We supply dust collectors and small automation machines, and we need one brushless DC motor to drive both directly.
The driver is a separate box that we already have; please design the motor.

1. Output: 6.6 N m continuously at 3,000 rpm (2.07 kW), in either direction, and 19.5 N m for short peaks.
2. Driver: it takes 7.7 A at 310 V DC when rated, and gives up to 28 A peak in the three phases. It needs three on/off position signals, 120 electrical degrees apart, over five wires: 5 V, ground and the signals. It limits the current itself.
3. Mounting: the standard 110 mm frame. Face 110 square, pilot 95 h7 and 5 mm high, four 9 mm holes on a 130 mm circle. Our plates are metal and take heat. The room reaches 40 °C.
4. Shaft: 19 h6, ending 45 mm before the mounting face, with a 6 mm key to DIN 6885. Our hubs are up to 34 mm long and are drawn on with an M6 screw.
5. Shaft load: 300 N radial at 20 mm before the mounting face, and 70 N axial.
6. Room: at most 200 mm behind the mounting face, inside the 110 mm square. On one side only, cable fittings may stand out 15 mm; the flexible leads may bend out further.
7. Mass: at most 8.5 kg, since one person lifts it into place.
8. Surroundings: fine dust in the air, which must not get inside.
9. Leads: the driver sits up to 400 mm away. Each lead must stand a pull of 100 N and a twist of 0.35 N m. A damaged lead must be replaceable without rewinding the motor.
10. Volume: 3,000 a year. The maker is an electric-motor shop. Dies and moulds are acceptable at this volume, but assembly is by hand with simple jigs.

# The design

The request fixes the front of the motor and leaves me everything behind it. The driver takes 310 V × 7.7 A = 2,387 W and the shaft must give 2,073 W, so 314 W is left for all losses. The mechanical cases are 300 N on the shaft, 20 mm before the face, and the 19.5 N m peak, which has to pass from the magnets to four bolts in someone else's plate.

**Fitting the torque into 200 mm**

The frame allows a stator of about 98 mm. With a bore of 56 the magnets' crowns run at a radius of 27 mm, and 6.6 N m there is 244 N. Spread over a rotor 100 mm long, that is 14 kPa, an ordinary load for neodymium magnets. Ferrite has about a third of the remanence and would want a stack near 300 mm, so it is out.

I choose twelve teeth and eight poles, with one coil on each tooth. A distributed winding has to span a pole, 29 mm at mid-slot, and cross the other phases on the way. A coil on a single tooth turns straight round it and stands only 11.4 mm out of the front of the stack. At 3,000 rpm the field alternates at 200 Hz, which suits laminations of 0.5 mm.

Each tooth carries 28 turns of 1.2 mm wire in layers of 10, 8, 7 and 3. The layers step back so that a lane of 2.8 mm stays open for a 2.4 mm winding needle. Four coils in series make 112 turns a phase. I estimate 88 V per 1,000 rpm, so 264 V at rated speed, which leaves 46 V of the supply to push current. A turn is about 0.25 m long, so a phase has 0.43 ohm cold. Warm, with two phases carrying 8.6 A, the copper loses 2 × 0.43 × 1.4 × 8.6² = 89 W.

Twelve teeth and eight poles cog 24 times a turn, every 15 degrees. I split the magnets into two rows and stagger them by half of that, 7.5 degrees. The rotor lamination's key tab stands half the stagger off the poles, so the same stamping turned over serves the second row. A magnet of 18 g pulls outward with 0.018 × 0.025 × 314² = 44 N. It is bonded and also wrapped in 0.3 mm of glass tape, which leaves an air gap of 0.7 mm.

**Where the heat goes**

A fan on the tail would need a cowl, a grille that fills with dust and a second shaft seal, all in the 20 mm that the length limit leaves. I keep the body closed. Its fins and grooves add about 200 mm to a 430 mm outline. Even so, 0.63 m × 0.142 m × 10 W/m²K × 60 K is only 54 W. The machine's plate must take the rest, as the request allows, and I state that as a condition of the rating.

The housing has one section from end to end, so I extrude it in 6063. A casting with 1.2 degrees of draft would lose 3 mm over 142 mm, half of the 5.75 mm wall round the stator. The short ends do suit die casting: the front flange, rear shield and rear cover are A380, turned or drilled where they fit. The corners of the housing stay open for the mounting bolts.

The stator is shrunk in by 0.09 mm. Aluminium outgrows steel by 98 × 12×10⁻⁶ mm per kelvin, so the grip is gone 77 K above room temperature. I therefore add a 4 mm spring pin from below, into a pocket made by eight stator laminations that are turned over. At 19.5 N m it carries 19.5 / 0.049 = 398 N. Its end chamfer leaves 4 × 1.25 mm of full width in the pocket, so that is 80 MPa, where the laminations yield near 300. The round pin beds a little into the pocket's flat sides.

**The shaft**

A 6204 in front locates the shaft between shoulders and circlips. A 6203 behind floats against a 70 N wave washer, because body and shaft grow differently. The bearing centres are 136.5 mm apart and the load hangs 32 mm before the front one. That puts 300 × 168.5 / 136.5 = 370 N on the front bearing and 70 N on the rear. With axial load and preload the 6204 sees about 0.5 kN against 12.7 kN, which gives (12.7 / 0.5)³ million turns, some 90,000 hours. The grease and the lip seal will go first.

The shaft is C45. The side load bends it most at the undercut before the collar: 9.2 N m on 19.6 mm, 12.5 MPa. Three times that for the notch is far below the 250 MPa or so that it bears while turning. At peak torque the 15.5 mm left beside the output keyway sees 27 MPa in shear, or 81 with the same notch factor, and C45 yields in shear near 175. The key takes 19.5 / 0.0095 = 2,050 N on 2.2 × 19 mm in a 34 mm hub, 49 MPa, a sixth of its yield. A shoulder 38 mm from the nose stops the hub before it can touch pilot or seal, and the nose is tapped M6, 16 deep.

**Position signals and leads**

An eight-pole ring magnet on a brass hub turns past three Hall latches, set 30 degrees apart, which is 120 electrical degrees. An encoder would give more than the driver can read. Flats clock hub and ring to the shaft, and slots in the moulded holder and its board allow 8 degrees of trim each way.

Twelve coils have 24 tails. Joining them by hand, with sleeves and lacing, is slow and easy to get wrong. Instead they are soldered into a ring-shaped board, which links the phases and makes the star point. Its rests are unevenly spaced, so it goes on only one way. It carries three screw terminals, so the power lead can be changed.

The power lead leaves through a glass-filled nylon block on the right side, which squeezes a ribbed rubber grip round the jacket. A steel bar in the cover squeezes the signal lead from 5.8 to 5 mm. Both leads run on for 500 mm.

Dust is stopped by a lip seal at the shaft, an O-ring at each end of the housing, gaskets under the cover and outlet, and a grommet. Frame and cover screws sit outside the seals in blind threads. Sealant closes the two holes in the underside.

**Building and opening it**

The wound and varnished stator drops into the heated housing and is pinned. The power lead goes in next, while the bore is empty. The balanced rotor is fitted to the flange, then guided into the stator on a jig, since the magnets pull hard across a 0.7 mm gap. Shield, sensor parts and cover follow. For service, the cover comes off with four screws and the signal lead unplugs. Changing the power lead means taking the rotor out, because the earth screw is reached across the bore.

**Against the request**

1. Output: 6.6 N m and the 19.5 N m peak are to be tested; the pin, key and shaft carry the peak. Either direction: met, since the Hall edges are set to the line voltages' zeros and favour neither.
2. Driver: signals and wires met. The current is to be tested; copper uses 89 W of the 314 W allowed.
3. Mounting: met, 110 mm square with a 95 h7 pilot 5 mm high and four 9 mm holes on 130 mm. Temperature at 40 °C is to be tested on a metal plate.
4. Shaft: met, 19 h6 and 45 mm long with a 6 mm key, and 38 mm for a 34 mm hub.
5. Shaft load: met.
6. Room: met, 180 of 200 mm behind the face and 12.5 of 15 mm for the outlet; only the sleeved leads bend out further.
7. Mass: estimated at 7.6 kg, to be weighed.
8. Dust: to be tested.
9. Leads: length and replacement met. Pull and twist are to be tested; I estimate that the power grip holds 140 N.
10. Volume: dies and moulds make the repeated shapes, as allowed. Hand assembly of some twelve motors a working day isn't shown; it must be timed with the jigs.

There are weak spots, and all stay open. On a plate that doesn't take heat, the motor must be derated; the buyer has yet to say whether theirs take up to 314 − 54 = 260 W. Five signal wires leave none for a winding thermometer, so the driver's current limit is the only guard. At 28 A a jammed machine would heat the copper with 89 × (28 / 8.6)² = 943 W, enough to start a fire. Before release the motor must get a thermal switch between two neighbouring coils, since a jam leaves one phase without current, insulated from them and wired into the Hall board's 5 V line. The model doesn't have this switch yet. A test with the shaft jammed at 28 A must show that the buyer's driver then stops before the winding is damaged and doesn't restart by itself. The flange's rim is cored to keep the casting's walls thin, which costs contact area with the plate. Once the shrink fit has eased, the small gap round the stator makes the winding a little hotter. If it overheats on the plate, the rim needs narrower channels and the stator a tighter fit.

design.py (build123d, millimetres) builds the pieces and their assembly, and ends with product, the parts list, where each made piece names the folder of its shop programs. Part 1 of 2:

FILE: design.py
"""110 mm brushless DC motor: 310 V, 6.6 N m at 3000 rpm, 12 teeth, 8 poles, three Hall sensors.

Seen from the rear, x is to the right and y is up; z runs back from the mounting face.
"""
import functools
import math

from build123d import *


# ---- Frame
FRAME = 110
BODY_L = 180  # mounting face to the back of the cover
FLANGE_T = 12
HOUSING_L = 142
SHIELD_T = 6
PAD_H = 1
SHIELD_Z = FLANGE_T + HOUSING_L
PAD_TOP = SHIELD_T + PAD_H
PAD_Z = SHIELD_Z + PAD_TOP
TIE_AT = (48.3, 29.2)  # M5 screws in a pinwheel; those in front take the mirrored places
TIE_D, TIE_CLEAR, TIE_THREAD_L, TIE_DRILL_L = 5, 5.5, 12.5, 16
STOCK = 0.5  # on the machined faces of the castings
DRAFT = 1.2  # outer walls of the castings
CORE_DRAFT = 3
CAST_R = 1  # inside corners of the castings
LEAD_IN = 0.5

# ---- Housing
BAND_W = 72.5
TUBE_D = 109.5
GROOVE_W, GROOVE_FIRST, GROOVE_PITCH, GROOVES = 2.2, 4.7, 4, 5
FLUTE_W, FLUTE_DEPTH, FLUTES_AT = 3.6, 1.3, (25.6, 31.3)
FLANK_W, FLANK_DEPTH, FLANK_FIRST, FLANK_PITCH, FLANK_GROOVES = 2.4, 0.5, 43.8, 3.6, 3
BAND_R, FIN_R = 1, 0.4
EXTRUDED_BORE = 95
FRONT_REGISTER, STATOR_SEAT, REAR_REGISTER = 96, 98, 98.5  # H7
STATOR_KEYWAY_W, STATOR_KEYWAY_R = 4, 49.9  # clocks the stator as it drops in; it ends inside the O-rings
PIN_D, PIN_L, PIN_Z = 4, 8, 46  # ISO 8752, from below; it holds the stator along and round the axis when heat has eased the shrink fit
EARTH_Z, EARTH_SEAT_R, EARTH_SEAT_W = 149, 49.5, 8.4  # M4 in a bare flat at the bottom of the bore
SPIGOT_L, SPIGOT_PLAY = 4, 0.08
ORING_ID, ORING_CORD, ORING_DEPTH = 101, 1.5, 1.15
ORING_GROOVE_D, ORING_GROOVE_W = 101.6, 2.1  # in the end faces; the ring is stretched onto the inner wall

# ---- Front flange. Mounting face of the 110 frame: pilot 95 h7, four holes of 9 on a 130 circle
FLANGE_R, FLANGE_CHAMFER = 8, 0.5
MOUNT_SQUARE, MOUNT_D = 91.9, 9
PILOT_D, PILOT_H = 95, 5
TIE_SINK_D, TIE_SINK_L = 9.5, 5.5
RIM_WALL, CHANNEL_R, CHANNEL_DEPTH, MOUNT_BOSS_D, TIE_BOSS_D = 2.7, 48.7, 8, 15, 12.5  # the rim is cored from the front
RIBS, FRONT_RIB_W, REAR_RIB_W = 5, 4, 3
FRONT_POCKET, REAR_POCKET = (22, 43.5), (27.8, 45)  # radii
WEB_Z, RIB_Z = (-1, 3), 10
FRONT_HUB_Z = 23.5
SEAL_D, SEAL_W, SEAL_DEPTH, WEB_BORE = 35, 7, 7.3, 30  # lip seal 20 x 35 x 7

# ---- Bearings: bore, outside, width, inner ring, outer ring's land
FRONT_BEARING = (20, 47, 14, 28.6, 39)  # 6204
REAR_BEARING = (17, 40, 12, 24.4, 33)  # 6203
FRONT_BEARING_Z, REAR_BEARING_Z, RACE_R = 5, 142.5, 2.5
BEARING_RELIEF_D, BEARING_RELIEF = 41, 0.5
JOURNAL_FIT, SEAT_FIT = 0.01, 0.01  # k5 on the shaft, H7 in the castings
BORE_CLIP_T, BORE_CLIP_GROOVE, BORE_CLIP_SLOT = 1.75, 49.5, 1.85  # DIN 472, 47
SHAFT_CLIP_T, SHAFT_CLIP_GROOVE, SHAFT_CLIP_SLOT = 1.2, 19, 1.3  # DIN 471, 20
WAVE_OD, WAVE_ID, WAVE_T, WAVE_H, WAVE_FREE = 40.06, 33.2, 0.5, 1.9, 3.15  # split, so that it clings in its bore

# ---- Rear shield, from the housing's end
PAD_W, PAD_D = 86, 108
TONGUE_X, TONGUE_W, TONGUE_R = 52.7, 43, 3
SPARE_SQUARE, SPARE_D, SPARE_L = 69.6, 2.5, 4  # pattern of an 86 frame
SHIELD_EDGE_R = 0.7
SHIELD_FLOOR = 3
SHIELD_ROOM = (23.5, 46.3)  # radii of hub and spigot wall
SHIELD_BORE = 30  # pilot of the sensor holder
SHIELD_RIB_W, SHIELD_RIB_Z, BOSS_Z = 2.5, 0.5, -2.5
REAR_HUB_Z = REAR_BEARING_Z - SHIELD_Z - 0.5
REAR_SEAT_Z = REAR_BEARING_Z + REAR_BEARING[2] + WAVE_H - SHIELD_Z
SPIGOT_GAPS = ((0, 16), (-85, 24))  # angle and width, for the cores and the earth lug

# ---- Rear cover
COVER_W, COVER_ARM, COVER_NOTCH_R, COVER_CORNER_R = 85, 56.6, 6, 3
GASKET_T, GASKET_FREE, GASKET_PLAY = 0.8, 1, 0.2  # squeezed in a rebate
COVER_LIP, COVER_FOOT_R = 1, 3.3  # round the rebate the cover bears on the pad
COVER_H = BODY_L - PAD_Z
COVER_EDGE_R, SCALLOP_CORNER_R = 1, 1.5
COVER_WALL, COVER_TOP, GASKET_EDGE = 2.5, 2, 3.2
COVER_SCREW_AT, COVER_CLEAR = (38.6, 24.6), 4.5
COVER_THREAD_L, COVER_DRILL_L = 6.6, 7.7  # M4, blind because they lie outside the gasket
SCALLOP_R, SCALLOP_DEPTH = 4.3, 4.5
SIGNAL_Z, SIGNAL_D, SIGNAL_SLEEVE_D, SIGNAL_SLEEVE_X = 169.5, 5.8, 6.6, (38, 59)
GROMMET_HOLE, GROMMET_OD, GROMMET_BORE, GROMMET_LIP = 12, 16, 6, 2
CLAMP_X, CLAMP_SPAN, CLAMP_GAP, SIGNAL_END_X = 35.5, 24, 5, 31.5  # a bar squeezes the signal cable against a rib
CLAMP_RIB_W, CLAMP_BOSS_D, CLAMP_THREAD_L, CLAMP_DRILL_L = 3, 6.6, 7, 8.5  # M3
CLAMP_W, CLAMP_T, CLAMP_EYE_D, CLAMP_HOLE, CLAMP_BLEND_R = 4, 2, 7.4, 3.4, 2
CLAMP_Z = SIGNAL_Z - CLAMP_GAP / 2

# ---- Power outlet
OUTLET_Z, OUTLET_L, OUTLET_H = 133, 22.5, 12.5
OUTLET_W, OUTLET_TOP_W, OUTLET_TOP_L, OUTLET_HEEL = 31, 14, 15, 5.5
OUTLET_SCREW_Y, OUTLET_SCREW_Z, OUTLET_SEAT_H, OUTLET_SINK_D = 10.7, 144.5, 3.5, 6.4
OUTLET_THREAD_L, OUTLET_DRILL_L = 5.3, 6.1  # M3, blind because they lie outside the seal
OUTLET_WALL, OUTLET_ROOM_W, OUTLET_ROOM_L = 2, 12, 18
LEAD_Z, LEAD_W, LEAD_H, LEAD_R = 147.6, 12, 7.6, 2.5  # opening in the housing
LEAD_SEAT_W, LEAD_SEAT_DEPTH, LEAD_SEAT_R = 17, 1.2, 2.5
LEAD_SEAL_T, LEAD_COLLAR_T, LEAD_COLLAR_L = 1.5, 0.9, 4.2
POWER_D, POWER_SLEEVE_D, POWER_H = 8, 9, 5.5
POWER_BEND_R, POWER_DROOP = 25, 15
LEAD_L = 50  # both flying leads run on for 500 to the driver
GRIP_W, GRIP_L, GRIP_SQUEEZE, GRIP_LIP, GRIP_FLANGE = 10, 8, 0.3, 1, 1.2
GRIP_BORE, GRIP_RIB_D, GRIP_RIBS, GRIP_RIB_PITCH = 7.8, 7, 3, 2.6  # the ribs bite into the jacket: 100 N of pull, 0.35 N m of twist
JACKET_Z = OUTLET_Z + GRIP_L + 2
CORE_D, CORE_OFFSET, HALL_CORE_D = 2, 1.1, 1

# ---- Stator
STACK_Z, STACK_L, LAMINATION_T = 26, 100, 0.5
LAMINATIONS = round(STACK_L / LAMINATION_T)
STATOR_D, STATOR_BORE = STATOR_SEAT + 0.09, 56  # shrunk into the housing
STATOR_KEY_PLAY, PIN_NOTCH = 0.15, 2.5
TEETH, TOOTH_W = 12, 7.5
SLOT_MOUTH, SLOT_NEAR, SLOT_FAR, SLOT_R = 3, 29.8, 44, 0.8
PEG_R, PEG_HOLE, PEGS = 45.5, 3, 3
LINER_T, LINER_OUT = 0.35, 3  # from wire to iron it is 3.2 or more along any face, over the liner's ends and under the wedge
LINER_L = STACK_L + 2 * LINER_OUT
WEDGE_W, WEDGE_T = 7.2, 0.75
SEPARATOR_W, SEPARATOR_H, SEPARATOR_L = 2.7, 12.5, STACK_L + 14
CAP_T, CAP_H, CAP_INNER, CAP_OUTER = 1.5, 9, (28.4, 29.8), (45.2, 47.2)
WIRE_D, WIRE_OD, WIRE_PITCH = 1.2, 1.26, 1.3  # bare, over the enamel, from turn to turn
# Each layer's first place and its turns. They step back from the slot's mouth, and leave a lane of 2.8 for a needle of 2.4.
LAYERS = ((0, 10), (1, 8), (1, 7), (4, 3))  # 28 turns a tooth, 112 a phase: 88 V per 1000 rpm; warm, 8.6 A give 6.6 N m and 28 A give 19.5
FIRST_TURN_X, LAYER_RISE, LAYER_CLIMB = 31.4, 1.2, 1  # at the rear, where the turns cross

# ---- Winding board, which joins the coils and carries the phase terminals
WINDING_OD, WINDING_ID, WINDING_T, WINDING_H = 95, 55, 1.6, 16.5  # its height above the stack
WINDING_Z = STACK_Z + STACK_L + WINDING_H
TAIL_L, TAIL_HOLE = WINDING_H + WINDING_T + 1, 1.5
RESTS_AT, REST_W, FENCE_W, FENCE_H = (45, 105, 165, 225, 255, 315), 7, 3.5, 6.5  # unevenly, so that the board goes on one way
LEAD_TEETH = (3, 1, -1)  # where U, V and W begin
TERMINAL_R, TERMINAL_D, TERMINAL_H = 36.5, 7, 4
TERMINAL_Z = WINDING_Z + WINDING_T + TERMINAL_H

# ---- Rotor
POLES, STAGGER = 8, 7.5
CORE_OD, CORE_SEAT, CORE_FIT = 47, 24, 0.04
POLE_RIB_W, POLE_RIB_H = 1, 0.8
CORE_HOLE, CORE_HOLE_R = 4, 17.5
COUNTER_HOLE, COUNTER_HOLE_R = 2, 16.5  # opposite the key tab, it balances the open part of the shaft's keyway
MAGNET_T, MAGNET_ARC, MAGNET_CROWN_R, MAGNET_L, GLUE = 3.5, 42, 12, STACK_L / 2, 0.05
WRAP_T = 0.3
BALANCE_D, BALANCE_T, BALANCE_HOLE, BALANCE_HOLE_R, BALANCE_HOLES = 45, 4, 4, 18, 12  # smaller than the core, so that the magnets' ends lie free
BALANCE_FIT = 0.06  # shrunk on; 0.04 of it is left when hot

# ---- Shaft. Output end: 19 h6 by 45, keyway to DIN 6885
OUTPUT_D, OUTPUT_L = 19, 45
SHOULDER_Z = -PILOT_H - 2  # stops a hub clear of the pilot and the seal
NOSE_THREAD, NOSE_THREAD_L, NOSE_DRILL, NOSE_DRILL_L, NOSE_CONE_D = 6, 16, 5, 21, 9  # tapped centre after DIN 332-2, M6
KEY_W, KEY_L, KEY_Z, KEYWAY_DEPTH, KEY_FIT = 6, 25, -42.5, 3.5, 0.02
CORE_KEYWAY_DEPTH = 2.5
COLLAR_D, NECK_D, TAIL_D, STUB_D = 27, 22.5, 16, 12
STUB_Z, SHAFT_END = 160.5, 172.5
FLAT_DEPTH, FLAT_L = 0.5, 6.5
UNDERCUT_W, UNDERCUT = 1.5, 0.2
CENTRE_D = 4

# ---- Hall sensing
RING_OD, RING_ID, RING_L = 26, 20, 5
HUB_FLANGE_D, HUB_FLANGE_T, HUB_SCREW_Z = 23, 1.5, 9
RING_FLAT = 9.5  # a flat in the middle of a north pole clocks the ring to the set screw, and so to the rotor's south poles over the keyway
HOLDER_H, HOLDER_T, HOLDER_BORE, HOLDER_SPIGOT_L, HOLDER_WALL = 7, 2, 27, 1.5, 0.9
HALL_ANGLES = [k * 360 / TEETH for k in (5, 6, 7)]  # in line with three teeth, 120 electrical degrees apart
HALL_W, HALL_T, HALL_H, HALL_PITCH, HALL_SEAT_Z, HALL_PLAY = 4.1, 1.5, 3, 1.27, 1.8, 0.1
HALL_R = HOLDER_BORE / 2 + HOLDER_WALL + HALL_PLAY + HALL_T / 2
TIMING_R, TIMING_SWING, TIMING_SLOT = 26, 8, 3.4
POSTS_AT, POST_D, POST_PEG_D = ((16, 13), (16, -13)), 4, 2
BOARD_D, BOARD_FLAT_X, BOARD_HOLE, BOARD_T = 63, 22, 22, 1.6
BOARD_Z = PAD_Z + HOLDER_H
SOCKET_X, SOCKET_PITCH, SOCKET_PINS, SOCKET_H, PLUG_END = 15, 2, 5, 4.8, 8.5  # sizes of the JST PH series
PIN_HOLE = 0.75
HALL_LOOP_Y, HALL_LOOP_Z = 20, 163.2  # slack in the Hall cores, to reach the plug with the cover lifted


def tan(degrees):
    return math.tan(math.radians(degrees))


def polar(radius, degrees):
    return radius * math.cos(math.radians(degrees)), radius * math.sin(math.radians(degrees))


def turned(point, degrees):
    """A point of the cross-section, turned about the motor's axis."""
    c, s = polar(1, degrees)
    return (point[0] * c - point[1] * s, point[0] * s + point[1] * c, *point[2:])


def pinwheel(point):
    return [turned(point, 90 * k) for k in range(4)]


def outline(points, plane=Plane.XY):
    """A closed outline through (u, v) or (u, v, corner radius)."""
    with BuildSketch(plane) as sketch:
        with BuildLine():
            Polyline(*[p[:2] for p in points], close=True)
        make_face()
        for u, v, radius in (p for p in points if len(p) == 3):
            fillet(sketch.vertices().sort_by_distance((u, v, 0))[0], radius)
    return sketch.sketch


def section(points):
    """Half a section through the axis, as (radius, z)."""
    return outline(points, Plane.XZ)


def corners(sketch, test):
    return [v for v in sketch.vertices() if test(max(abs(v.X), abs(v.Y)), min(abs(v.X), abs(v.Y)))]


FRONT_TIES, REAR_TIES = pinwheel((TIE_AT[0], -TIE_AT[1])), pinwheel(TIE_AT)
MOUNT_HOLES = pinwheel((MOUNT_SQUARE / 2, MOUNT_SQUARE / 2))
SPARE_HOLES = pinwheel((SPARE_SQUARE / 2, SPARE_SQUARE / 2))
COVER_SCREWS = pinwheel(COVER_SCREW_AT)
TIMING_SCREWS = [(0, TIMING_R), (0, -TIMING_R)]
CLAMP_SCREWS = [(CLAMP_X, side * CLAMP_SPAN / 2) for side in (1, -1)]


# ---------------------------------------------------------------- Frame
def frame_outline():
    """Four bands on a tube; the corners stay free for the mounting bolts."""
    with BuildSketch() as sketch:
        Rectangle(FRAME, BAND_W)
        Rectangle(BAND_W, FRAME)
        Circle(TUBE_D / 2)
        fillet(corners(sketch, lambda far, near: far > FRAME / 2 - 0.1), BAND_R)
    return sketch.sketch


@functools.cache
def housing_profile():
    with BuildSketch() as fins:  # the gaps between the fins of the right-hand band
        with Locations(*[(FRAME / 2, side * (GROOVE_FIRST + k * GROOVE_PITCH)) for side in (1, -1) for k in range(GROOVES)]):
            Rectangle(FRAME - BAND_W, GROOVE_W)
        Circle(TUBE_D / 2, mode=Mode.SUBTRACT)
        with Locations(*[(FRAME / 2, side * y) for side in (1, -1) for y in FLUTES_AT]):
            Rectangle(2 * FLUTE_DEPTH, FLUTE_W)
        fillet(fins.vertices(), FIN_R)
        with Locations(*[(FLANK_FIRST + k * FLANK_PITCH, side * BAND_W / 2) for side in (1, -1) for k in range(FLANK_GROOVES)]):
            RectangleRounded(FLANK_W, 2 * FLANK_DEPTH, FIN_R)
    with BuildSketch() as profile:
        add(frame_outline())
        with PolarLocations(0, 4):
            add(fins.sketch, mode=Mode.SUBTRACT)
        Circle(EXTRUDED_BORE / 2, mode=Mode.SUBTRACT)
    return profile.sketch


def housing_bore():
    """The stepped bore from front to rear, as (radius, z)."""
    front, seat, rear = FRONT_REGISTER / 2, STATOR_SEAT / 2, REAR_REGISTER / 2
    shoulder = STACK_Z - FLANGE_T
    mouth = shoulder + STACK_L + 1
    return [(front + LEAD_IN, 0), (front, LEAD_IN), (front, shoulder), (seat, shoulder),
            (seat, mouth), (rear, mouth + 2), (rear, HOUSING_L - LEAD_IN), (rear + LEAD_IN, HOUSING_L)]


def lead_opening(wall=0):
    with BuildSketch() as sketch:
        RectangleRounded(LEAD_H - 2 * wall, LEAD_W - 2 * wall, LEAD_R - wall)
    return sketch.sketch


EARTH_SEAT_L, EARTH_SEAT_CORNER = SHIELD_Z - EARTH_Z + EARTH_SEAT_W / 2, 2.5


def make_housing():
    side = Plane((FRAME / 2, 0, OUTLET_SCREW_Z - FLANGE_T), (0, 0, 1), (1, 0, 0))
    below = Plane((0, -FRAME / 2, -FLANGE_T), (0, 0, 1), (0, -1, 0))
    with BuildPart() as housing:
        extrude(housing_profile(), HOUSING_L)
        revolve(section([(0, 0), *housing_bore(), (0, HOUSING_L)]), Axis.Z, mode=Mode.SUBTRACT)
        Box(STATOR_KEYWAY_R, STATOR_KEYWAY_W, HOUSING_L, align=(Align.MIN, Align.CENTER, Align.MIN), mode=Mode.SUBTRACT)
        for z, way, places in ((0, 1, FRONT_TIES), (HOUSING_L, -1, REAR_TIES)):
            for depth, diameter in ((TIE_THREAD_L, TIE_D), (TIE_DRILL_L, 4.2)):
                with BuildSketch(Plane.XY.offset(z)):
                    with Locations(*places):
                        Circle(diameter / 2)
                extrude(amount=way * depth, mode=Mode.SUBTRACT)
            with BuildSketch(Plane.XY.offset(z)):  # O-ring groove
                Circle(ORING_GROOVE_D / 2 + ORING_GROOVE_W)
                Circle(ORING_GROOVE_D / 2, mode=Mode.SUBTRACT)
            extrude(amount=way * ORING_DEPTH, mode=Mode.SUBTRACT)
        with BuildSketch(Plane.XY.offset(HOUSING_L)):  # seat of the earth lug
            with Locations((0, EARTH_SEAT_CORNER - EARTH_SEAT_R)):
                SlotCenterToCenter(EARTH_SEAT_W, 2 * EARTH_SEAT_CORNER)
        extrude(amount=-EARTH_SEAT_L, mode=Mode.SUBTRACT)
        with BuildSketch(below):
            with Locations((PIN_Z, 0)):
                Circle(PIN_D / 2)
            with Locations((EARTH_Z, 0)):
                Circle(2)
        extrude(amount=-10, mode=Mode.SUBTRACT)
        with BuildSketch(side):  # flat seat of the outlet seal
            RectangleRounded(LEAD_SEAT_W, LEAD_SEAT_W, LEAD_SEAT_R)
        extrude(amount=-LEAD_SEAT_DEPTH, mode=Mode.SUBTRACT)
        extrude(side * Pos(LEAD_Z - OUTLET_SCREW_Z, 0) * lead_opening(), -10, mode=Mode.SUBTRACT)
        for depth, diameter in ((OUTLET_THREAD_L, 3), (OUTLET_DRILL_L, 2.5)):
            with BuildSketch(side):
                with GridLocations(0, 2 * OUTLET_SCREW_Y, 1, 2):
                    Circle(diameter / 2)
            extrude(amount=-depth, mode=Mode.SUBTRACT)
    return housing.part


def pocket(radii, rib, z, floor):
    """One cored pocket between two ribs, about +x, from z to its floor."""
    with BuildPart() as core:
        with BuildSketch(Plane.XY.offset(z)) as sketch:
            Circle(radii[1])
            Circle(radii[0], mode=Mode.SUBTRACT)
            apex, half = rib / 2 / math.sin(math.pi / RIBS), 180 / RIBS
            Polygon((apex, 0), (FRAME, -(FRAME - apex) * tan(half)), (FRAME, (FRAME - apex) * tan(half)), align=None, mode=Mode.INTERSECT)
            fillet(sketch.vertices(), 2.5)
        extrude(amount=floor - z, taper=CORE_DRAFT)
        fillet(core.edges().group_by(Axis.Z)[-1 if floor > z else 0], CAST_R)
    return core.part


def rim_channel(corner=1.4):
    """One of four cored channels in the mounting face, from one screw boss to the next."""
    square = FRAME - 2 * (RIM_WALL + corner)
    with BuildPart() as core:
        with BuildSketch(Plane.XY.offset(-STOCK)):
            Rectangle(square, square)
            Polygon((0, 0), *[(2 * x, 2 * y) for x, y in FRONT_TIES[:2]], align=None, mode=Mode.INTERSECT)
            Circle(CHANNEL_R + corner, mode=Mode.SUBTRACT)
            with Locations(MOUNT_HOLES[0]):
                Circle(MOUNT_BOSS_D / 2 + corner, mode=Mode.SUBTRACT)
            for tie in FRONT_TIES[:2]:
                SlotCenterPoint((0, 0), tie, TIE_BOSS_D + 2 * corner, mode=Mode.SUBTRACT)
            offset(amount=corner)
        extrude(amount=CHANNEL_DEPTH + STOCK, taper=CORE_DRAFT)
        fillet(core.edges().group_by(Axis.Z)[-1], 0.8)
    return core.part


@functools.cache
def flange_casting():
    back, nose, rim, hub = FLANGE_T + STOCK, -PILOT_H - STOCK, FLANGE_T + SPIGOT_L + STOCK, FRONT_HUB_Z + STOCK
    pilot, register, seal, seat = PILOT_D / 2 + STOCK, FRONT_REGISTER / 2 + STOCK, SEAL_D / 2 - 0.3, FRONT_BEARING[1] / 2 - 0.3
    web, relief = (SEAL_DEPTH - PILOT_H - STOCK, FRONT_BEARING_Z + 0.3), FRONT_BEARING_Z - BEARING_RELIEF
    upright = (Align.CENTER, Align.CENTER, Align.MIN)
    with BuildPart() as casting:
        with BuildSketch(Plane.XY.offset(back)):
            RectangleRounded(FRAME, FRAME, FLANGE_R)
        extrude(amount=-FLANGE_T - 2 * STOCK, taper=DRAFT)
        revolve(section([(0, nose), (pilot - 0.2, nose), (pilot, -STOCK), (register + 0.1, back), (register - 0.1, rim), (0, rim)]), Axis.Z)
        revolve(section([(0, RIB_Z), (REAR_POCKET[1] + 0.2, RIB_Z), (REAR_POCKET[1] + 0.6, rim), (0, rim)]), Axis.Z, mode=Mode.SUBTRACT)
        revolve(section([(0, RIB_Z), (REAR_POCKET[0] - 0.2, RIB_Z), (REAR_POCKET[0] - 0.8, hub), (0, hub)]), Axis.Z)
        with PolarLocations(0, RIBS, -90):
            add(pocket(FRONT_POCKET, FRONT_RIB_W, nose, WEB_Z[0]), mode=Mode.SUBTRACT)
        with PolarLocations(0, RIBS, 90):
            add(pocket(REAR_POCKET, REAR_RIB_W, RIB_Z, WEB_Z[1]), mode=Mode.SUBTRACT)
        with PolarLocations(0, 4):
            add(rim_channel(), mode=Mode.SUBTRACT)
        revolve(section([(0, nose), (seal, nose), (seal - 0.45, web[0], CAST_R), (WEB_BORE / 2, web[0]), (WEB_BORE / 2 + 0.15, relief),
                         (BEARING_RELIEF_D / 2 - 0.5, relief), (BEARING_RELIEF_D / 2 + 0.3, web[1]), (seat - 0.7, web[1], CAST_R), (seat, hub), (0, hub)]), Axis.Z, mode=Mode.SUBTRACT)
        with Locations(*[(*p, -STOCK) for p in MOUNT_HOLES]):
            Cone(MOUNT_D / 2 - 0.25, MOUNT_D / 2 - 0.85, FLANGE_T + 2 * STOCK, align=upright, mode=Mode.SUBTRACT)
        with Locations(*[(*p, -STOCK) for p in FRONT_TIES]):
            Cone(TIE_SINK_D / 2 - 0.25, TIE_SINK_D / 2 - 0.65, TIE_SINK_L, align=upright, mode=Mode.SUBTRACT)
        with Locations(*[(*p, TIE_SINK_L - STOCK) for p in FRONT_TIES]):
            Cone(TIE_CLEAR / 2 - 0.25, TIE_CLEAR / 2 - 0.7, back - TIE_SINK_L + STOCK, align=upright, mode=Mode.SUBTRACT)
    return casting.part


def spigot(register, z, way):
    """A turned spigot that stands on z, from its root to its tip."""
    r = (register - SPIGOT_PLAY) / 2
    return [(r, z), (r, z + way * (SPIGOT_L - LEAD_IN)), (r - LEAD_IN, z + way * SPIGOT_L)]


FLANGE_SEAT_R = (FRONT_BEARING[1] + SEAT_FIT) / 2
BORE_CLIP_Z = FRONT_BEARING_Z + FRONT_BEARING[2]
PILOT = [(PILOT_D / 2 - 0.01, 0), (PILOT_D / 2 - 0.01, LEAD_IN - PILOT_H), (PILOT_D / 2 - 0.01 - LEAD_IN, -PILOT_H)]
SEAL_BORE = [(SEAL_D / 2 + 0.3, -PILOT_H), (SEAL_D / 2, 0.8 - PILOT_H), (SEAL_D / 2, SEAL_DEPTH - PILOT_H), (WEB_BORE / 2 - 0.5, SEAL_DEPTH - PILOT_H)]
FRONT_BEARING_BORE = [(FLANGE_SEAT_R + LEAD_IN, FRONT_HUB_Z), (FLANGE_SEAT_R, FRONT_HUB_Z - LEAD_IN), (FLANGE_SEAT_R, FRONT_BEARING_Z),
                      (BEARING_RELIEF_D / 2 - 1, FRONT_BEARING_Z)]


def make_front_flange():
    rim, behind, before = FLANGE_T + SPIGOT_L, FRONT_HUB_Z + 2, -PILOT_H - 2
    with BuildPart() as flange:
        add(flange_casting())
        revolve(section([(FRAME, before), (FRAME, 0), *PILOT, *SEAL_BORE, (WEB_BORE / 2 - 0.5, FRONT_BEARING_Z), *FRONT_BEARING_BORE[::-1], (30, FRONT_HUB_Z), (30, rim),
                         *spigot(FRONT_REGISTER, FLANGE_T, 1)[::-1], (FRAME, FLANGE_T), (FRAME, behind), (0, behind), (0, before)]), Axis.Z, mode=Mode.SUBTRACT)
        with Locations((0, 0, BORE_CLIP_Z + BORE_CLIP_SLOT / 2)):
            Cylinder(BORE_CLIP_GROOVE / 2, BORE_CLIP_SLOT, mode=Mode.SUBTRACT)
        chamfer(flange.faces().filter_by(Plane.XY).filter_by_position(Axis.Z, FLANGE_T - 0.1, FLANGE_T + 0.1).sort_by(SortBy.AREA)[-1].outer_wire().edges(), FLANGE_CHAMFER)
        with Locations(*[(*p, FLANGE_T) for p in MOUNT_HOLES]):
            CounterSinkHole(MOUNT_D / 2, MOUNT_D / 2 + FLANGE_CHAMFER, counter_sink_angle=90)
        with Locations(*[Location((*p, 0), (180, 0, 0)) for p in FRONT_TIES]):
            CounterBoreHole(TIE_CLEAR / 2, TIE_SINK_D / 2, TIE_SINK_L)
    return flange.part


@functools.cache
def shield_casting():
    rim, hub, top = -SPIGOT_L - STOCK, REAR_HUB_Z - STOCK, PAD_TOP + STOCK
    outer, seat, floor = REAR_REGISTER / 2 + STOCK, REAR_BEARING[1] / 2 - 0.3, REAR_SEAT_Z - STOCK
    inside = Plane.XY.offset(SHIELD_FLOOR)
    with BuildPart() as casting:
        extrude(Plane.XY.offset(-STOCK) * frame_outline(), SHIELD_T + STOCK, taper=DRAFT)
        fillet(casting.edges().group_by(Axis.Z)[-1], SHIELD_EDGE_R)
        with BuildSketch(Plane.XY.offset(SHIELD_T)):  # seat of the cover
            Rectangle(PAD_W, PAD_W)
            Circle(PAD_D / 2 - 0.2, mode=Mode.INTERSECT)
            with Locations((TONGUE_X / 2, 0)):
                RectangleRounded(TONGUE_X, TONGUE_W, TONGUE_R)
        extrude(amount=PAD_H + STOCK, taper=CORE_DRAFT)
        revolve(section([(0, -STOCK), (outer + 0.1, -STOCK), (outer - 0.1, rim), (SHIELD_ROOM[0], rim), (SHIELD_ROOM[0], hub), (0, hub)]), Axis.Z)
        revolve(section([(SHIELD_ROOM[0] - 0.3, hub), (SHIELD_ROOM[0] + 0.4, SHIELD_FLOOR, CAST_R), (SHIELD_ROOM[1] - 0.5, SHIELD_FLOOR, CAST_R),
                         (SHIELD_ROOM[1], rim), (SHIELD_ROOM[1], hub)]), Axis.Z, mode=Mode.SUBTRACT)
        with BuildSketch(Plane.XY.offset(-STOCK)):  # gaps in the spigot
            for angle, width in SPIGOT_GAPS:
                with PolarLocations(outer, 1, angle):
                    Rectangle(12, width)
        extrude(amount=-SPIGOT_L - 1, taper=-10, mode=Mode.SUBTRACT)
        with BuildSketch(inside):  # ribs
            with PolarLocations(sum(SHIELD_ROOM) / 2, 4):
                Rectangle(SHIELD_ROOM[1] - SHIELD_ROOM[0] + 1, SHIELD_RIB_W)
        extrude(amount=SHIELD_RIB_Z - SHIELD_FLOOR, taper=6)
        for places, radius in ((COVER_SCREWS, 4.2), (TIMING_SCREWS, 3.6)):
            with BuildSketch(inside):
                with Locations(*places):
                    Circle(radius)
            extrude(amount=BOSS_Z - SHIELD_FLOOR, taper=4)
        revolve(section([(0, hub), (seat, hub), (seat - 0.6, floor, CAST_R), (SHIELD_BORE / 2 - 0.3, floor), (SHIELD_BORE / 2 - 0.7, top), (0, top)]), Axis.Z, mode=Mode.SUBTRACT)
    return casting.part


SHIELD_SEAT_R = REAR_BEARING[1] / 2 + SEAT_FIT  # the outer ring slides
REAR_BEARING_BORE = [(SHIELD_SEAT_R + LEAD_IN, REAR_HUB_Z), (SHIELD_SEAT_R, REAR_HUB_Z + LEAD_IN), (SHIELD_SEAT_R, REAR_SEAT_Z), (SHIELD_BORE / 2, REAR_SEAT_Z)]


def make_rear_shield():
    before, behind = REAR_HUB_Z - 1, PAD_TOP + 1
    with BuildPart() as shield:
        add(shield_casting())
        revolve(section([(FRAME, before), (FRAME, 0), *spigot(REAR_REGISTER, 0, -1), (30, -SPIGOT_L), (30, REAR_HUB_Z), *REAR_BEARING_BORE,
                         (SHIELD_BORE / 2, PAD_TOP - 0.3), (SHIELD_BORE / 2 + 0.3, PAD_TOP), (FRAME, PAD_TOP), (FRAME, behind), (0, behind), (0, before)]), Axis.Z, mode=Mode.SUBTRACT)
        for places, diameter, depth in ((REAR_TIES, TIE_CLEAR, 8), (COVER_SCREWS, 4, COVER_THREAD_L), (COVER_SCREWS, 3.3, COVER_DRILL_L),
                                        (TIMING_SCREWS, 3, 10), (SPARE_HOLES, SPARE_D, SPARE_L)):
            with BuildSketch(Plane.XY.offset(PAD_TOP)):
                with Locations(*places):
                    Circle(diameter / 2)
            extrude(amount=-depth, mode=Mode.SUBTRACT)
    return shield.part


def cover_outline():
    with BuildSketch() as sketch:
        Rectangle(COVER_W, COVER_ARM)
        Rectangle(COVER_ARM, COVER_W)
        fillet(corners(sketch, lambda far, near: far < COVER_ARM / 2 + 0.1), COVER_NOTCH_R)
        fillet(corners(sketch, lambda far, near: far > COVER_W / 2 - 0.1), COVER_CORNER_R)
    return sketch.sketch


def cover_room(wall):
    """The inside of the cover, which passes round its four screw columns."""
    far, near, (x, y) = COVER_W / 2 - wall, COVER_ARM / 2 - wall, COVER_SCREW_AT
    column = SCALLOP_R + COVER_WALL - 0.3
    quarter = [(far, -near, 2), (far, y - column, 2), (x - SCALLOP_R, y - column, 4), (near, near + 3.5, 4)]
    return outline([turned(p, 90 * k) for k in range(4) for p in quarter])


def cover_notches(radius):
    """The corners cut away to that radius round each screw."""
    with BuildSketch() as sketch:
        with PolarLocations(0, 4):
            with Locations((COVER_SCREW_AT[0] - radius, COVER_SCREW_AT[1] - radius)):
                RectangleRounded(14, 14, radius, align=Align.MIN)
    return sketch.sketch


def gasket_seat(play=0):
    with BuildSketch() as sketch:
        add(cover_outline())
        offset(amount=-COVER_LIP - play)
        add(cover_notches(COVER_FOOT_R + play), mode=Mode.SUBTRACT)
    return sketch.sketch


@functools.cache
def cover_casting():
    seat, ceiling = COVER_H - SCALLOP_DEPTH, COVER_H - COVER_TOP
    with BuildPart() as casting:
        extrude(cover_outline(), seat, taper=DRAFT)
        top = casting.faces().sort_by(Axis.Z)[-1].moved(Pos(0, 0, -seat))
        with BuildSketch(Plane.XY.offset(seat)):  # scalloped round the screws' heads
            add(top)
            add(cover_notches(SCALLOP_R), mode=Mode.SUBTRACT)
            offset(amount=-SCALLOP_CORNER_R)
            offset(amount=SCALLOP_CORNER_R)
        extrude(amount=SCALLOP_DEPTH, taper=DRAFT)
        fillet(casting.edges().group_by(Axis.Z)[-1], COVER_EDGE_R)
        extrude(cover_room(COVER_WALL), ceiling, taper=2, mode=Mode.SUBTRACT)
        fillet(casting.edges().filter_by_position(Axis.Z, ceiling - 0.1, ceiling + 0.1).filter_by(lambda e: e.bounding_box().size.Z < 0.1), 0.8)
        with BuildSketch(Plane.XY.offset(CLAMP_Z - PAD_Z)):  # bosses of the cable clamp, tied to the wall
            with Locations(*CLAMP_SCREWS):
                Circle(CLAMP_BOSS_D / 2)
                Rectangle(COVER_W / 2 - COVER_WALL - CLAMP_X, CLAMP_BOSS_D, align=(Align.MIN, Align.CENTER))
        extrude(amount=ceiling + 0.5 - CLAMP_Z + PAD_Z, taper=-CORE_DRAFT)
        with BuildSketch(Plane.XY.offset(CLAMP_Z + CLAMP_GAP - PAD_Z)):  # its rib
            with Locations((CLAMP_X, 0)):
                Rectangle(CLAMP_RIB_W, CLAMP_SPAN)
        extrude(amount=ceiling + 0.5 - CLAMP_Z - CLAMP_GAP + PAD_Z, taper=-CORE_DRAFT)
        extrude(gasket_seat(), GASKET_T, taper=CORE_DRAFT, mode=Mode.SUBTRACT)
        with Locations(*COVER_SCREWS):
            Cone(COVER_CLEAR / 2 - 0.15, COVER_CLEAR / 2 - 0.75, seat, align=(Align.CENTER, Align.CENTER, Align.MIN), mode=Mode.SUBTRACT)
    return casting.part


def make_rear_cover():
    with BuildPart() as cover:
        add(cover_casting())
        with Locations(*COVER_SCREWS):
            Hole(COVER_CLEAR / 2)
        with BuildSketch(Plane.YZ.offset(COVER_W / 2)):
            with Locations((0, SIGNAL_Z - PAD_Z)):
                Circle(GROMMET_HOLE / 2)
        extrude(amount=-COVER_WALL - 1.5, mode=Mode.SUBTRACT)
        for depth, diameter in ((CLAMP_THREAD_L, 3), (CLAMP_DRILL_L, 2.5)):
            with BuildSketch(Plane.XY.offset(CLAMP_Z - PAD_Z)):
                with Locations(*CLAMP_SCREWS):
                    Circle(diameter / 2)
            extrude(amount=depth, mode=Mode.SUBTRACT)
    return cover.part


def make_clamp_bar():
    with BuildPart() as bar:
        with BuildSketch() as flat:
            Rectangle(CLAMP_W, CLAMP_SPAN)
            with GridLocations(0, CLAMP_SPAN, 1, 2):
                Circle(CLAMP_EYE_D / 2)
            fillet(flat.vertices().filter_by(lambda v: abs(abs(v.X) - CLAMP_W / 2) < 0.01), CLAMP_BLEND_R)
            with GridLocations(0, CLAMP_SPAN, 1, 2):
                Circle(CLAMP_HOLE / 2, mode=Mode.SUBTRACT)
        extrude(amount=CLAMP_T)
    return bar.part


def make_cover_gasket():
    with BuildPart() as gasket:
        extrude(gasket_seat(GASKET_PLAY), GASKET_FREE)
        extrude(cover_room(GASKET_EDGE), GASKET_FREE, mode=Mode.SUBTRACT)
    return gasket.part


# ---------------------------------------------------------------- Power outlet: x runs to the rear, z out from the housing
def arch(width, height):
    """The mouth of the outlet: round about the cable, flaring to its base."""
    r = width / 2
    x, y = polar(r, 2)
    with BuildSketch() as sketch:
        with BuildLine():
            Polyline((-x, height + y), (-r - 0.2, 0), (r + 0.2, 0), (x, height + y))
            ThreePointArc((x, height + y), (0, height + r), (-x, height + y))
        make_face()
    return sketch.sketch


def outlet_room():
    slope = (OUTLET_H - OUTLET_HEEL) / (OUTLET_L - OUTLET_TOP_L)
    top, knee, w = OUTLET_H - 1.8, OUTLET_TOP_L - 0.8, OUTLET_ROOM_W / 2 + 0.15
    with BuildPart() as room:
        extrude(outline([(GRIP_L, 0), (OUTLET_ROOM_L, 0), (OUTLET_ROOM_L - 0.2, top - slope * (OUTLET_ROOM_L - knee), 1), (knee, top, 1), (GRIP_L + 0.2, top)], Plane.XZ), OUTLET_W, both=True)
        extrude(outline([(-w, -1), (w, -1), (w - 0.25, OUTLET_H), (0.25 - w, OUTLET_H)], Plane.YZ), OUTLET_L, mode=Mode.INTERSECT)
        extrude(Plane.YZ * arch(GRIP_W, POWER_H), GRIP_L + 1, both=True)
        for side in (1, -1):  # cored beside the screws
            for x, length, height in ((4.4, 5, 5), (18.4, 4.2, 4.2)):
                for z, shrink in ((0, 0), (height, 0.2)):
                    inner, outer = w + 1.8 + shrink, OUTLET_W / 2 - OUTLET_WALL - z * (OUTLET_W - OUTLET_TOP_W) / 2 / OUTLET_H
                    with BuildSketch(Plane.XY.offset(z)):
                        with Locations((x, side * (inner + outer) / 2)):
                            RectangleRounded(length - 2 * shrink, outer - inner, 0.6)
                loft()
    return room.part


def outlet_body():
    base, top = OUTLET_W / 2, OUTLET_TOP_W / 2
    with BuildPart() as body:
        extrude(outline([(0, 0), (OUTLET_L, 0), (OUTLET_L - 0.2, OUTLET_HEEL, 0.8), (OUTLET_TOP_L, OUTLET_H, 0.8), (0.4, OUTLET_H, 0.8)], Plane.XZ), OUTLET_W, both=True)
        for side in (1, -1):
            extrude(outline([(side * base, 0), (side * top, OUTLET_H), (side * OUTLET_W, OUTLET_H), (side * OUTLET_W, 0)], Plane.YZ), OUTLET_L, mode=Mode.SUBTRACT)
    return body.part


def make_outlet_block():
    with BuildPart() as block:
        add(outlet_body())
        add(outlet_room(), mode=Mode.SUBTRACT)
        with BuildSketch(Plane.XY.offset(OUTLET_SEAT_H)):
            with Locations(*[(OUTLET_SCREW_Z - OUTLET_Z, side * (OUTLET_SCREW_Y + 2)) for side in (1, -1)]):
                SlotCenterToCenter(4, OUTLET_SINK_D, rotation=90)
        extrude(amount=OUTLET_H, taper=-1, mode=Mode.SUBTRACT)
        with Locations(*[(OUTLET_SCREW_Z - OUTLET_Z, side * OUTLET_SCREW_Y, OUTLET_SEAT_H / 2) for side in (1, -1)]):
            Cone(1.75, 1.7, OUTLET_SEAT_H, mode=Mode.SUBTRACT)
    return block.part


def make_outlet_seal():  # a gasket whose collar lines the lead opening
    with BuildPart() as seal:
        with BuildSketch():
            with Locations((OUTLET_SCREW_Z - LEAD_Z, 0)):
                RectangleRounded(LEAD_SEAT_W - 0.4, LEAD_SEAT_W - 0.4, LEAD_SEAT_R)
        extrude(amount=LEAD_SEAL_T)
        extrude(lead_opening(), -LEAD_COLLAR_L, taper=1)
        extrude(lead_opening(LEAD_COLLAR_T), LEAD_COLLAR_L, both=True, mode=Mode.SUBTRACT)
    return seal.part


def grip_bore():
    """The grip's bore with its ribs, as a solid about z."""
    bore, rib, ribs = GRIP_BORE / 2, GRIP_RIB_D / 2, []
    for k in range(GRIP_RIBS):
        z = GRIP_L / 2 + (k - (GRIP_RIBS - 1) / 2) * GRIP_RIB_PITCH
        ribs += [(bore, z - 0.8), (rib, z - 0.4), (rib, z + 0.4), (bore, z + 0.8)]
    with BuildPart() as core:
        revolve(section([(0, -GRIP_LIP), (bore, -GRIP_LIP), *ribs, (bore, GRIP_L + GRIP_FLANGE), (0, GRIP_L + GRIP_FLANGE)]), Axis.Z)
    return core.part


def make_cable_grip():  # ribbed rubber clamp, squeezed round the power cable by the outlet block; its flanges lie on both sides of the block's mouth
    with BuildPart() as grip:
        extrude(arch(GRIP_W + 2 * GRIP_SQUEEZE, POWER_H), GRIP_L)
        extrude(arch(GRIP_W + 2 * GRIP_LIP, POWER_H), -GRIP_LIP)
        extrude(Plane.XY.offset(GRIP_L) * arch(OUTLET_ROOM_W - 0.4, POWER_H - 0.4), GRIP_FLANGE)
        with Locations((0, POWER_H)):
            add(grip_bore(), mode=Mode.SUBTRACT)
    return grip.part


# ---------------------------------------------------------------- Stator
def tooth(k):
    return k * 360 / TEETH


def slot_half_width(x):
    """Of a slot about +x, between parallel teeth."""
    return x * tan(180 / TEETH) - TOOTH_W / 2 / math.cos(math.pi / TEETH)


def slot_points():
    half = [(STATOR_BORE / 2 - 1, SLOT_MOUTH / 2), (SLOT_NEAR, SLOT_MOUTH / 2, 0.25), (SLOT_NEAR, slot_half_width(SLOT_NEAR), 0.25), (SLOT_FAR, slot_half_width(SLOT_FAR), SLOT_R)]
    return [(p[0], -p[1], *p[2:]) for p in half] + half[::-1]


def make_stator_lamination():  # eight are turned over: their notches make the pin's pocket
    with BuildPart() as lamination:
        with BuildSketch():
            Circle(STATOR_D / 2)
            RectangleRounded(STATOR_KEYWAY_R - STATOR_KEY_PLAY, STATOR_KEYWAY_W - STATOR_KEY_PLAY, 0.25, align=(Align.MIN, Align.CENTER))  # key tab
            with Locations((0, STATOR_SEAT / 2)):
                RectangleRounded(PIN_D, 2 * PIN_NOTCH, 0.25, mode=Mode.SUBTRACT)
            Circle(STATOR_BORE / 2, mode=Mode.SUBTRACT)
            with PolarLocations(0, TEETH, 180 / TEETH):
                add(outline(slot_points()), mode=Mode.SUBTRACT)
            with PolarLocations(PEG_R, PEGS):
                Circle(PEG_HOLE / 2, mode=Mode.SUBTRACT)
        extrude(amount=LAMINATION_T)
    return lamination.part


@functools.cache
def make_end_insulator():
    (a, b), (c, d) = CAP_INNER, CAP_OUTER
    with BuildPart() as cap:
        revolve(section([(a, 0), (d, 0), (d - 0.15, CAP_H), (c + 0.15, CAP_H), (c, CAP_T), (b, CAP_T), (b - 0.12, CAP_H), (a + 0.12, CAP_H)]), Axis.Z)
        for k in range(TEETH):  # a hollow saddle on each tooth, for the wire to turn round
            across = Plane.YZ.rotated((0, 0, tooth(k)))
            with BuildSketch(across.offset(b - 0.6)):
                SlotCenterToCenter(2 * LINER_OUT, TOOTH_W - 0.04, rotation=90)
                Rectangle(TOOTH_W, 2 * CAP_H, align=(Align.CENTER, Align.MIN), mode=Mode.INTERSECT)
            extrude(amount=c - b + 1.2)
            with BuildSketch(across.offset(b + 1)):
                SlotCenterToCenter(2 * LINER_OUT - 0.4, 3.8, rotation=90)
            extrude(amount=SLOT_FAR - b - 2, mode=Mode.SUBTRACT)
        with BuildPart(mode=Mode.PRIVATE) as slot:
            extrude(outline(slot_points()), CAP_T)
            extrude(outline([(-SLOT_MOUTH / 2, 0), (SLOT_MOUTH / 2, 0), (SLOT_MOUTH / 2 + 0.2, CAP_H), (-SLOT_MOUTH / 2 - 0.2, CAP_H)], Plane.YZ.offset(a - 1)), 3, dir=(1, 0, 0))
        with PolarLocations(0, TEETH, 180 / TEETH):
            add(slot.part, mode=Mode.SUBTRACT)
        with Locations((0, 0, -1.25)):
            with PolarLocations(PEG_R, PEGS):
                Cone(PEG_HOLE / 2 - 0.3, PEG_HOLE / 2 - 0.08, 2.5)
    return cap.part


def make_board_insulator():  # the rear insulator: the winding board lies on its rests, whose fences keep the cores off the shield's spigot
    c, d = CAP_OUTER
    with BuildPart() as cap:
        add(make_end_insulator())
        for width, start, end, inset in ((REST_W, CAP_H, WINDING_H, 0.15), (FENCE_W, WINDING_H, WINDING_H + FENCE_H, 0.25)):
            with BuildSketch(Plane.XY.offset(start)):
                Circle(d - inset)
                Circle(c + inset, mode=Mode.SUBTRACT)
                with BuildSketch(mode=Mode.INTERSECT):
                    for angle in RESTS_AT:
                        with PolarLocations(c, 1, angle):
                            Rectangle(2 * CAP_H, width)
            extrude(amount=end - start, taper=0.7)
    return cap.part


def make_slot_liner():  # its lips fold under the tooth tips, where the wedge laps them
    def skin(inset):
        near, far, slant = SLOT_NEAR + inset, SLOT_FAR - inset, inset / math.cos(math.pi / TEETH)
        return [(near, SLOT_MOUTH / 2), (near, slot_half_width(near) - slant, SLOT_R - inset), (far, slot_half_width(far) - slant, SLOT_R - inset)]

    half = skin(0)[::-1] + skin(LINER_T)
    with BuildPart() as liner:
        extrude(outline(half + [(p[0], -p[1], *p[2:]) for p in half[::-1]]), LINER_L, dir=(0, 0, 1))
    return liner.part


def make_phase_separator():  # a channel that fills the needle's lane, one leg against each coil; its back lies on the liner at x = 0
    w = SEPARATOR_W / 2
    half = [(0, w, SLOT_R), (-SEPARATOR_H, w), (-SEPARATOR_H, w - LINER_T), (-LINER_T, w - LINER_T, SLOT_R - LINER_T)]
    with BuildPart() as separator:
        extrude(outline(half + [(p[0], -p[1], *p[2:]) for p in half[::-1]]), SEPARATOR_L, dir=(0, 0, 1))
    return separator.part


def make_slot_wedge():
    with BuildPart() as wedge:
        Box(LINER_L, WEDGE_W, WEDGE_T, align=(Align.MIN, Align.CENTER, Align.MIN))
    return wedge.part


def coil_legs():
    """The straight runs of one coil on a tooth along +x, in winding order: x, y, z where it begins, z where it ends."""
    turns = [(layer, first + k) for layer, (first, count) in enumerate(LAYERS) for k in (reversed(range(count)) if layer % 2 else range(count))]
    over, legs, start = LINER_OUT - LINER_T, [], STACK_L + TAIL_L
    for (layer, place), after in zip(turns, turns[1:] + [None]):
        x, y = polar(layer * WIRE_PITCH, 60)  # each layer lies in the valleys of the one below
        x, y = FIRST_TURN_X + place * WIRE_PITCH + x, TOOTH_W / 2 + LINER_T + WIRE_PITCH / 2 + y
        end = STACK_L + (over + layer * LAYER_RISE + (after[0] - layer) * LAYER_CLIMB if after else TAIL_L)  # the wire steps on at the rear
        legs += [(x, y, start, -over), (x, -y, -over, end)]
        start = end
    return legs


def make_coil():  # needle-wound on its tooth; the wire's path is given as straights and half circles
    legs = coil_legs()
    with BuildPart() as coil:
        with BuildLine() as wire:
            for (x, y, start, end), after in zip(legs, legs[1:] + [None]):
                Line((x, y, start), (x, y, end))
                if after:
                    TangentArc((x, y, end), after[:3], tangent=(0, 0, end - start))
        with BuildSketch(Plane(legs[0][:3])):
            Circle(WIRE_OD / 2)
        sweep(path=wire.line)
    return coil.part


COIL_START, COIL_FINISH = coil_legs()[0][:2], coil_legs()[-1][:2]
TAILS = [[turned(tail, tooth(k)) for tail in (COIL_START, COIL_FINISH)] for k in range(TEETH)]
TERMINALS = [polar(TERMINAL_R, tooth(k)) for k in LEAD_TEETH]


def make_winding_board():
    with BuildPart() as board:
        with BuildSketch():
            Circle(WINDING_OD / 2)
            Circle(WINDING_ID / 2, mode=Mode.SUBTRACT)
            for angle in RESTS_AT:
                with PolarLocations(WINDING_OD / 2, 1, angle):
                    RectangleRounded(WINDING_OD - 2 * CAP_OUTER[0] + 0.6, FENCE_W + 0.3, 0.6, mode=Mode.SUBTRACT)
            with Locations(*sum(TAILS, [])):
                Circle(TAIL_HOLE / 2, mode=Mode.SUBTRACT)
        extrude(amount=WINDING_T)
    return board.part


# ---------------------------------------------------------------- Rotor
BALANCE_Z = STACK_Z - BALANCE_T
SHAFT_CLIP_Z = FRONT_BEARING_Z - SHAFT_CLIP_SLOT
UNDERCUTS = [(OUTPUT_D, SHOULDER_Z - UNDERCUT_W), (FRONT_BEARING[0], BORE_CLIP_Z - UNDERCUT_W), (CORE_SEAT, BALANCE_Z), (REAR_BEARING[0], REAR_BEARING_Z)]  # diameter, z where it begins

def shaft_steps():
    """The shaft from its nose to its tail, as (radius, z), without its grooves."""
    out, front, collar, seat = (OUTPUT_D - 0.01) / 2, (FRONT_BEARING[0] + JOURNAL_FIT) / 2, COLLAR_D / 2, CORE_SEAT / 2
    neck, rear, tail, stub = NECK_D / 2, (REAR_BEARING[0] + JOURNAL_FIT) / 2, TAIL_D / 2, (STUB_D - 0.02) / 2
    seat_end, rear_end = STACK_Z + STACK_L + BALANCE_T + 1, REAR_BEARING_Z + REAR_BEARING[2] + 0.5
    return [(out - 1, -OUTPUT_L), (out, 1 - OUTPUT_L), (out, SHOULDER_Z), (front, SHOULDER_Z), (front, BORE_CLIP_Z),
            (collar - 0.3, BORE_CLIP_Z), (collar, BORE_CLIP_Z + 0.3), (collar, BALANCE_Z - 0.3), (collar - 0.3, BALANCE_Z), (seat, BALANCE_Z),
            (seat, seat_end), (neck, seat_end + 2), (neck, REAR_BEARING_Z - 0.3), (neck - 0.3, REAR_BEARING_Z), (rear, REAR_BEARING_Z),
            (rear, rear_end), (tail, rear_end + 1.5), (tail, STUB_Z), (stub, STUB_Z), (stub, SHAFT_END - LEAD_IN), (stub - LEAD_IN, SHAFT_END)]


def make_shaft():
    centre, cone = CENTRE_D / 2, CENTRE_D / 2 / tan(30)
    drill, thread, mouth = NOSE_DRILL / 2, NOSE_THREAD / 2, NOSE_CONE_D / 2
    nose = [(0, NOSE_DRILL_L + drill * tan(20)), (drill, NOSE_DRILL_L), (drill, NOSE_THREAD_L), (thread, NOSE_THREAD_L), (thread, (mouth - thread) / tan(30)), (mouth, 0)]
    with BuildPart() as shaft:
        revolve(section([*[(r, depth - OUTPUT_L) for r, depth in nose], *shaft_steps(), (centre, SHAFT_END), (0, SHAFT_END - cone)]), Axis.Z)
        for root, z, width in [(SHAFT_CLIP_GROOVE, SHAFT_CLIP_Z, SHAFT_CLIP_SLOT), *[(d - 2 * UNDERCUT, z, UNDERCUT_W) for d, z in UNDERCUTS]]:
            with BuildSketch(Plane.XY.offset(z)):
                Circle(root / 2 + 1)
                Circle(root / 2, mode=Mode.SUBTRACT)
            extrude(amount=width, mode=Mode.SUBTRACT)
        for floor, z0, z1, width in ((OUTPUT_D / 2 - KEYWAY_DEPTH, KEY_Z, KEY_Z + KEY_L, KEY_W - KEY_FIT),
                                     (CORE_SEAT / 2 - CORE_KEYWAY_DEPTH, BALANCE_Z + 0.5, REAR_BEARING_Z + KEY_W, KEY_W)):
            with BuildSketch(Plane((0, floor, (z0 + z1) / 2), (0, 0, 1), (0, 1, 0))):
                SlotOverall(z1 - z0, width)
            extrude(amount=KEY_W, mode=Mode.SUBTRACT)
        with Locations((0, STUB_D / 2 - FLAT_DEPTH, SHAFT_END)):  # flat for the hub's set screw
            Box(STUB_D, 2, FLAT_L, align=(Align.CENTER, Align.MIN, Align.MAX), mode=Mode.SUBTRACT)
    return shaft.part


def make_rotor_lamination():  # the poles stand half the stagger off the key tab: turned over, it serves the second row
    with BuildPart() as lamination:
        with BuildSketch():
            Circle(CORE_OD / 2)
            with PolarLocations(CORE_OD / 2, POLES, 180 / POLES + STAGGER / 2):
                RectangleRounded(2 * POLE_RIB_H, POLE_RIB_W, 0.25)
            Circle((CORE_SEAT - CORE_FIT) / 2, mode=Mode.SUBTRACT)
            with Locations((0, CORE_SEAT / 2)):
                RectangleRounded(KEY_W - 0.1, 2 * (CORE_KEYWAY_DEPTH - 0.3), 0.5)
            with PolarLocations(CORE_HOLE_R, 4, 45):
                Circle(CORE_HOLE / 2, mode=Mode.SUBTRACT)
            with Locations((0, -COUNTER_HOLE_R)):
                Circle(COUNTER_HOLE / 2, mode=Mode.SUBTRACT)
        extrude(amount=LAMINATION_T)
    return lamination.part


CROWN_CENTRE = CORE_OD / 2 + MAGNET_T - MAGNET_CROWN_R


def make_magnet():  # thickest in the middle, a third of that at the edges
    with BuildPart() as magnet:
        with BuildSketch():
            with Locations((CROWN_CENTRE, 0)):
                Circle(MAGNET_CROWN_R)
            Circle(CORE_OD / 2 + GLUE, mode=Mode.SUBTRACT)
            Polygon((0, 0), polar(CORE_OD, -MAGNET_ARC / 2), polar(CORE_OD, MAGNET_ARC / 2), align=None, mode=Mode.INTERSECT)
        extrude(amount=MAGNET_L)
    return magnet.part


def make_magnet_wrap():  # tape drawn tight over the eight crowns
    with BuildPart() as wrap:
        for thickness, mode in ((WRAP_T, Mode.ADD), (0, Mode.SUBTRACT)):
            with BuildSketch():
                RegularPolygon(CROWN_CENTRE, POLES)
                offset(amount=MAGNET_CROWN_R + thickness)
            extrude(amount=MAGNET_L, mode=mode)
    return wrap.part


def make_balance_ring():
    bore, outer = (CORE_SEAT - BALANCE_FIT) / 2, BALANCE_D / 2
    with BuildPart() as ring:
        with BuildSketch():
            Circle(outer)
            Circle(bore, mode=Mode.SUBTRACT)
        extrude(amount=BALANCE_T)
        chamfer(ring.edges().filter_by(GeomType.CIRCLE), LEAD_IN)
        with PolarLocations(BALANCE_HOLE_R, BALANCE_HOLES):  # for balancing putty
            Hole(BALANCE_HOLE / 2)
    return ring.part


def make_key():
    with BuildPart() as key:
        with BuildSketch():
            SlotOverall(KEY_L, KEY_W)
        extrude(amount=KEY_W)
        chamfer(key.edges().group_by(Axis.Z)[0] + key.edges().group_by(Axis.Z)[-1], 0.3)
    return key.part


# ---------------------------------------------------------------- Hall sensing
HUB_L = SHAFT_END - STUB_Z
HUB_D, HUB_FLAT = RING_ID - GLUE, RING_FLAT - GLUE


def make_sensor_hub():
    bore, body, flange = STUB_D / 2, HUB_D / 2, HUB_FLANGE_D / 2
    with BuildPart() as hub:
        revolve(section([(bore + LEAD_IN, 0), (flange, 0), (flange, HUB_FLANGE_T), (body, HUB_FLANGE_T), (body, HUB_L - LEAD_IN), (body - LEAD_IN, HUB_L),
                         (bore, HUB_L), (bore, LEAD_IN)]), Axis.Z)
        with Locations((0, HUB_FLAT, HUB_FLANGE_T)):
            Box(HUB_D, 1, HUB_L, align=(Align.CENTER, Align.MIN, Align.MIN), mode=Mode.SUBTRACT)
        with BuildSketch(Plane.XZ):  # M3 set screw
            with Locations((0, HUB_SCREW_Z)):
                Circle(1.5)
        extrude(amount=-HUB_D, mode=Mode.SUBTRACT)
    return hub.part


def make_sensor_magnet():
    with BuildPart() as ring:
        with BuildSketch():
            Circle(RING_OD / 2)
            with BuildSketch(mode=Mode.SUBTRACT):
                Circle(RING_ID / 2)
                with Locations((0, RING_FLAT)):
                    Rectangle(RING_ID, 1, align=(Align.CENTER, Align.MIN), mode=Mode.SUBTRACT)
        extrude(amount=RING_L)
    return ring.part


def make_tube(outside, bore, length):
    with BuildPart() as tube:
        with BuildSketch():
            Circle(outside / 2)
            Circle(bore / 2, mode=Mode.SUBTRACT)
        extrude(amount=length)
    return tube.part


def board_outline():
    with BuildSketch() as sketch:
        Circle(BOARD_D / 2)
        with Locations((BOARD_FLAT_X, 0)):
            Rectangle(BOARD_D, BOARD_D, align=(Align.MIN, Align.CENTER), mode=Mode.SUBTRACT)
    return sketch.sketch


def timing_slots(width):
    with BuildSketch() as sketch:
        for middle in (90, 270):
            with BuildLine(mode=Mode.PRIVATE) as arc:
                CenterArc((0, 0), TIMING_R, middle - TIMING_SWING, 2 * TIMING_SWING)
            SlotArc(arc.line.edge(), width)
    return sketch.sketch


HOLDER_BORE_WALL = [(HOLDER_BORE / 2 + 0.12, -HOLDER_SPIGOT_L), (HOLDER_BORE / 2, HOLDER_H)]


def make_sensor_holder():
    pilot, back = SHIELD_BORE / 2 - 0.08, HALL_R + HALL_T / 2 + 1.5
    with BuildPart() as holder:
        extrude(board_outline(), HOLDER_T, taper=1)
        revolve(section([(0, 0), (pilot, 0), (pilot, 0.3 - HOLDER_SPIGOT_L), (pilot - 0.3, -HOLDER_SPIGOT_L), (0, -HOLDER_SPIGOT_L)]), Axis.Z)
        with BuildSketch(Plane.XY.offset(HOLDER_T)):  # the block with the sensors' pockets
            Circle(back)
            Polygon((0, 0), polar(BOARD_D, HALL_ANGLES[0] - 14), polar(BOARD_D, HALL_ANGLES[2] + 14), align=None, mode=Mode.INTERSECT)
            add(timing_slots(TIMING_SLOT + 3.8))
            with Locations(*POSTS_AT):
                Circle(POST_D / 2)
        extrude(amount=HOLDER_H - HOLDER_T, taper=1)
        with Locations(*[(*p, HOLDER_H + 1) for p in POSTS_AT]):
            Cone(POST_PEG_D / 2, POST_PEG_D / 2 - 0.1, 2)
        revolve(section([(0, -HOLDER_SPIGOT_L), *HOLDER_BORE_WALL, (0, HOLDER_H)]), Axis.Z, mode=Mode.SUBTRACT)
        extrude(timing_slots(TIMING_SLOT), HOLDER_H, taper=-0.7, mode=Mode.SUBTRACT)
        with BuildSketch(Plane.XY.offset(HALL_SEAT_Z)):
            with PolarLocations(HALL_R, 3, HALL_ANGLES[0], HALL_ANGLES[2] - HALL_ANGLES[0], endpoint=True):
                Rectangle(HALL_T + HALL_PLAY, HALL_W + HALL_PLAY)
        extrude(amount=HOLDER_H - HALL_SEAT_Z, taper=-0.7, mode=Mode.SUBTRACT)
    return holder.part


HALL_PINS = [[turned((HALL_R, k * HALL_PITCH), a) for k in (-1, 0, 1)] for a in HALL_ANGLES]
SOCKET_YS = [(k - (SOCKET_PINS - 1) / 2) * SOCKET_PITCH for k in range(SOCKET_PINS)]


def make_hall_board():
    with BuildPart() as board:
        with BuildSketch():
            add(board_outline())
            Circle(BOARD_HOLE / 2, mode=Mode.SUBTRACT)
            add(timing_slots(TIMING_SLOT), mode=Mode.SUBTRACT)
            with Locations(*POSTS_AT):
                Circle(POST_PEG_D / 2 + 0.1, mode=Mode.SUBTRACT)
            with Locations(*sum(HALL_PINS, []), *[(SOCKET_X, y) for y in SOCKET_YS]):
                Circle(PIN_HOLE / 2, mode=Mode.SUBTRACT)
        extrude(amount=BOARD_T)
    return board.part
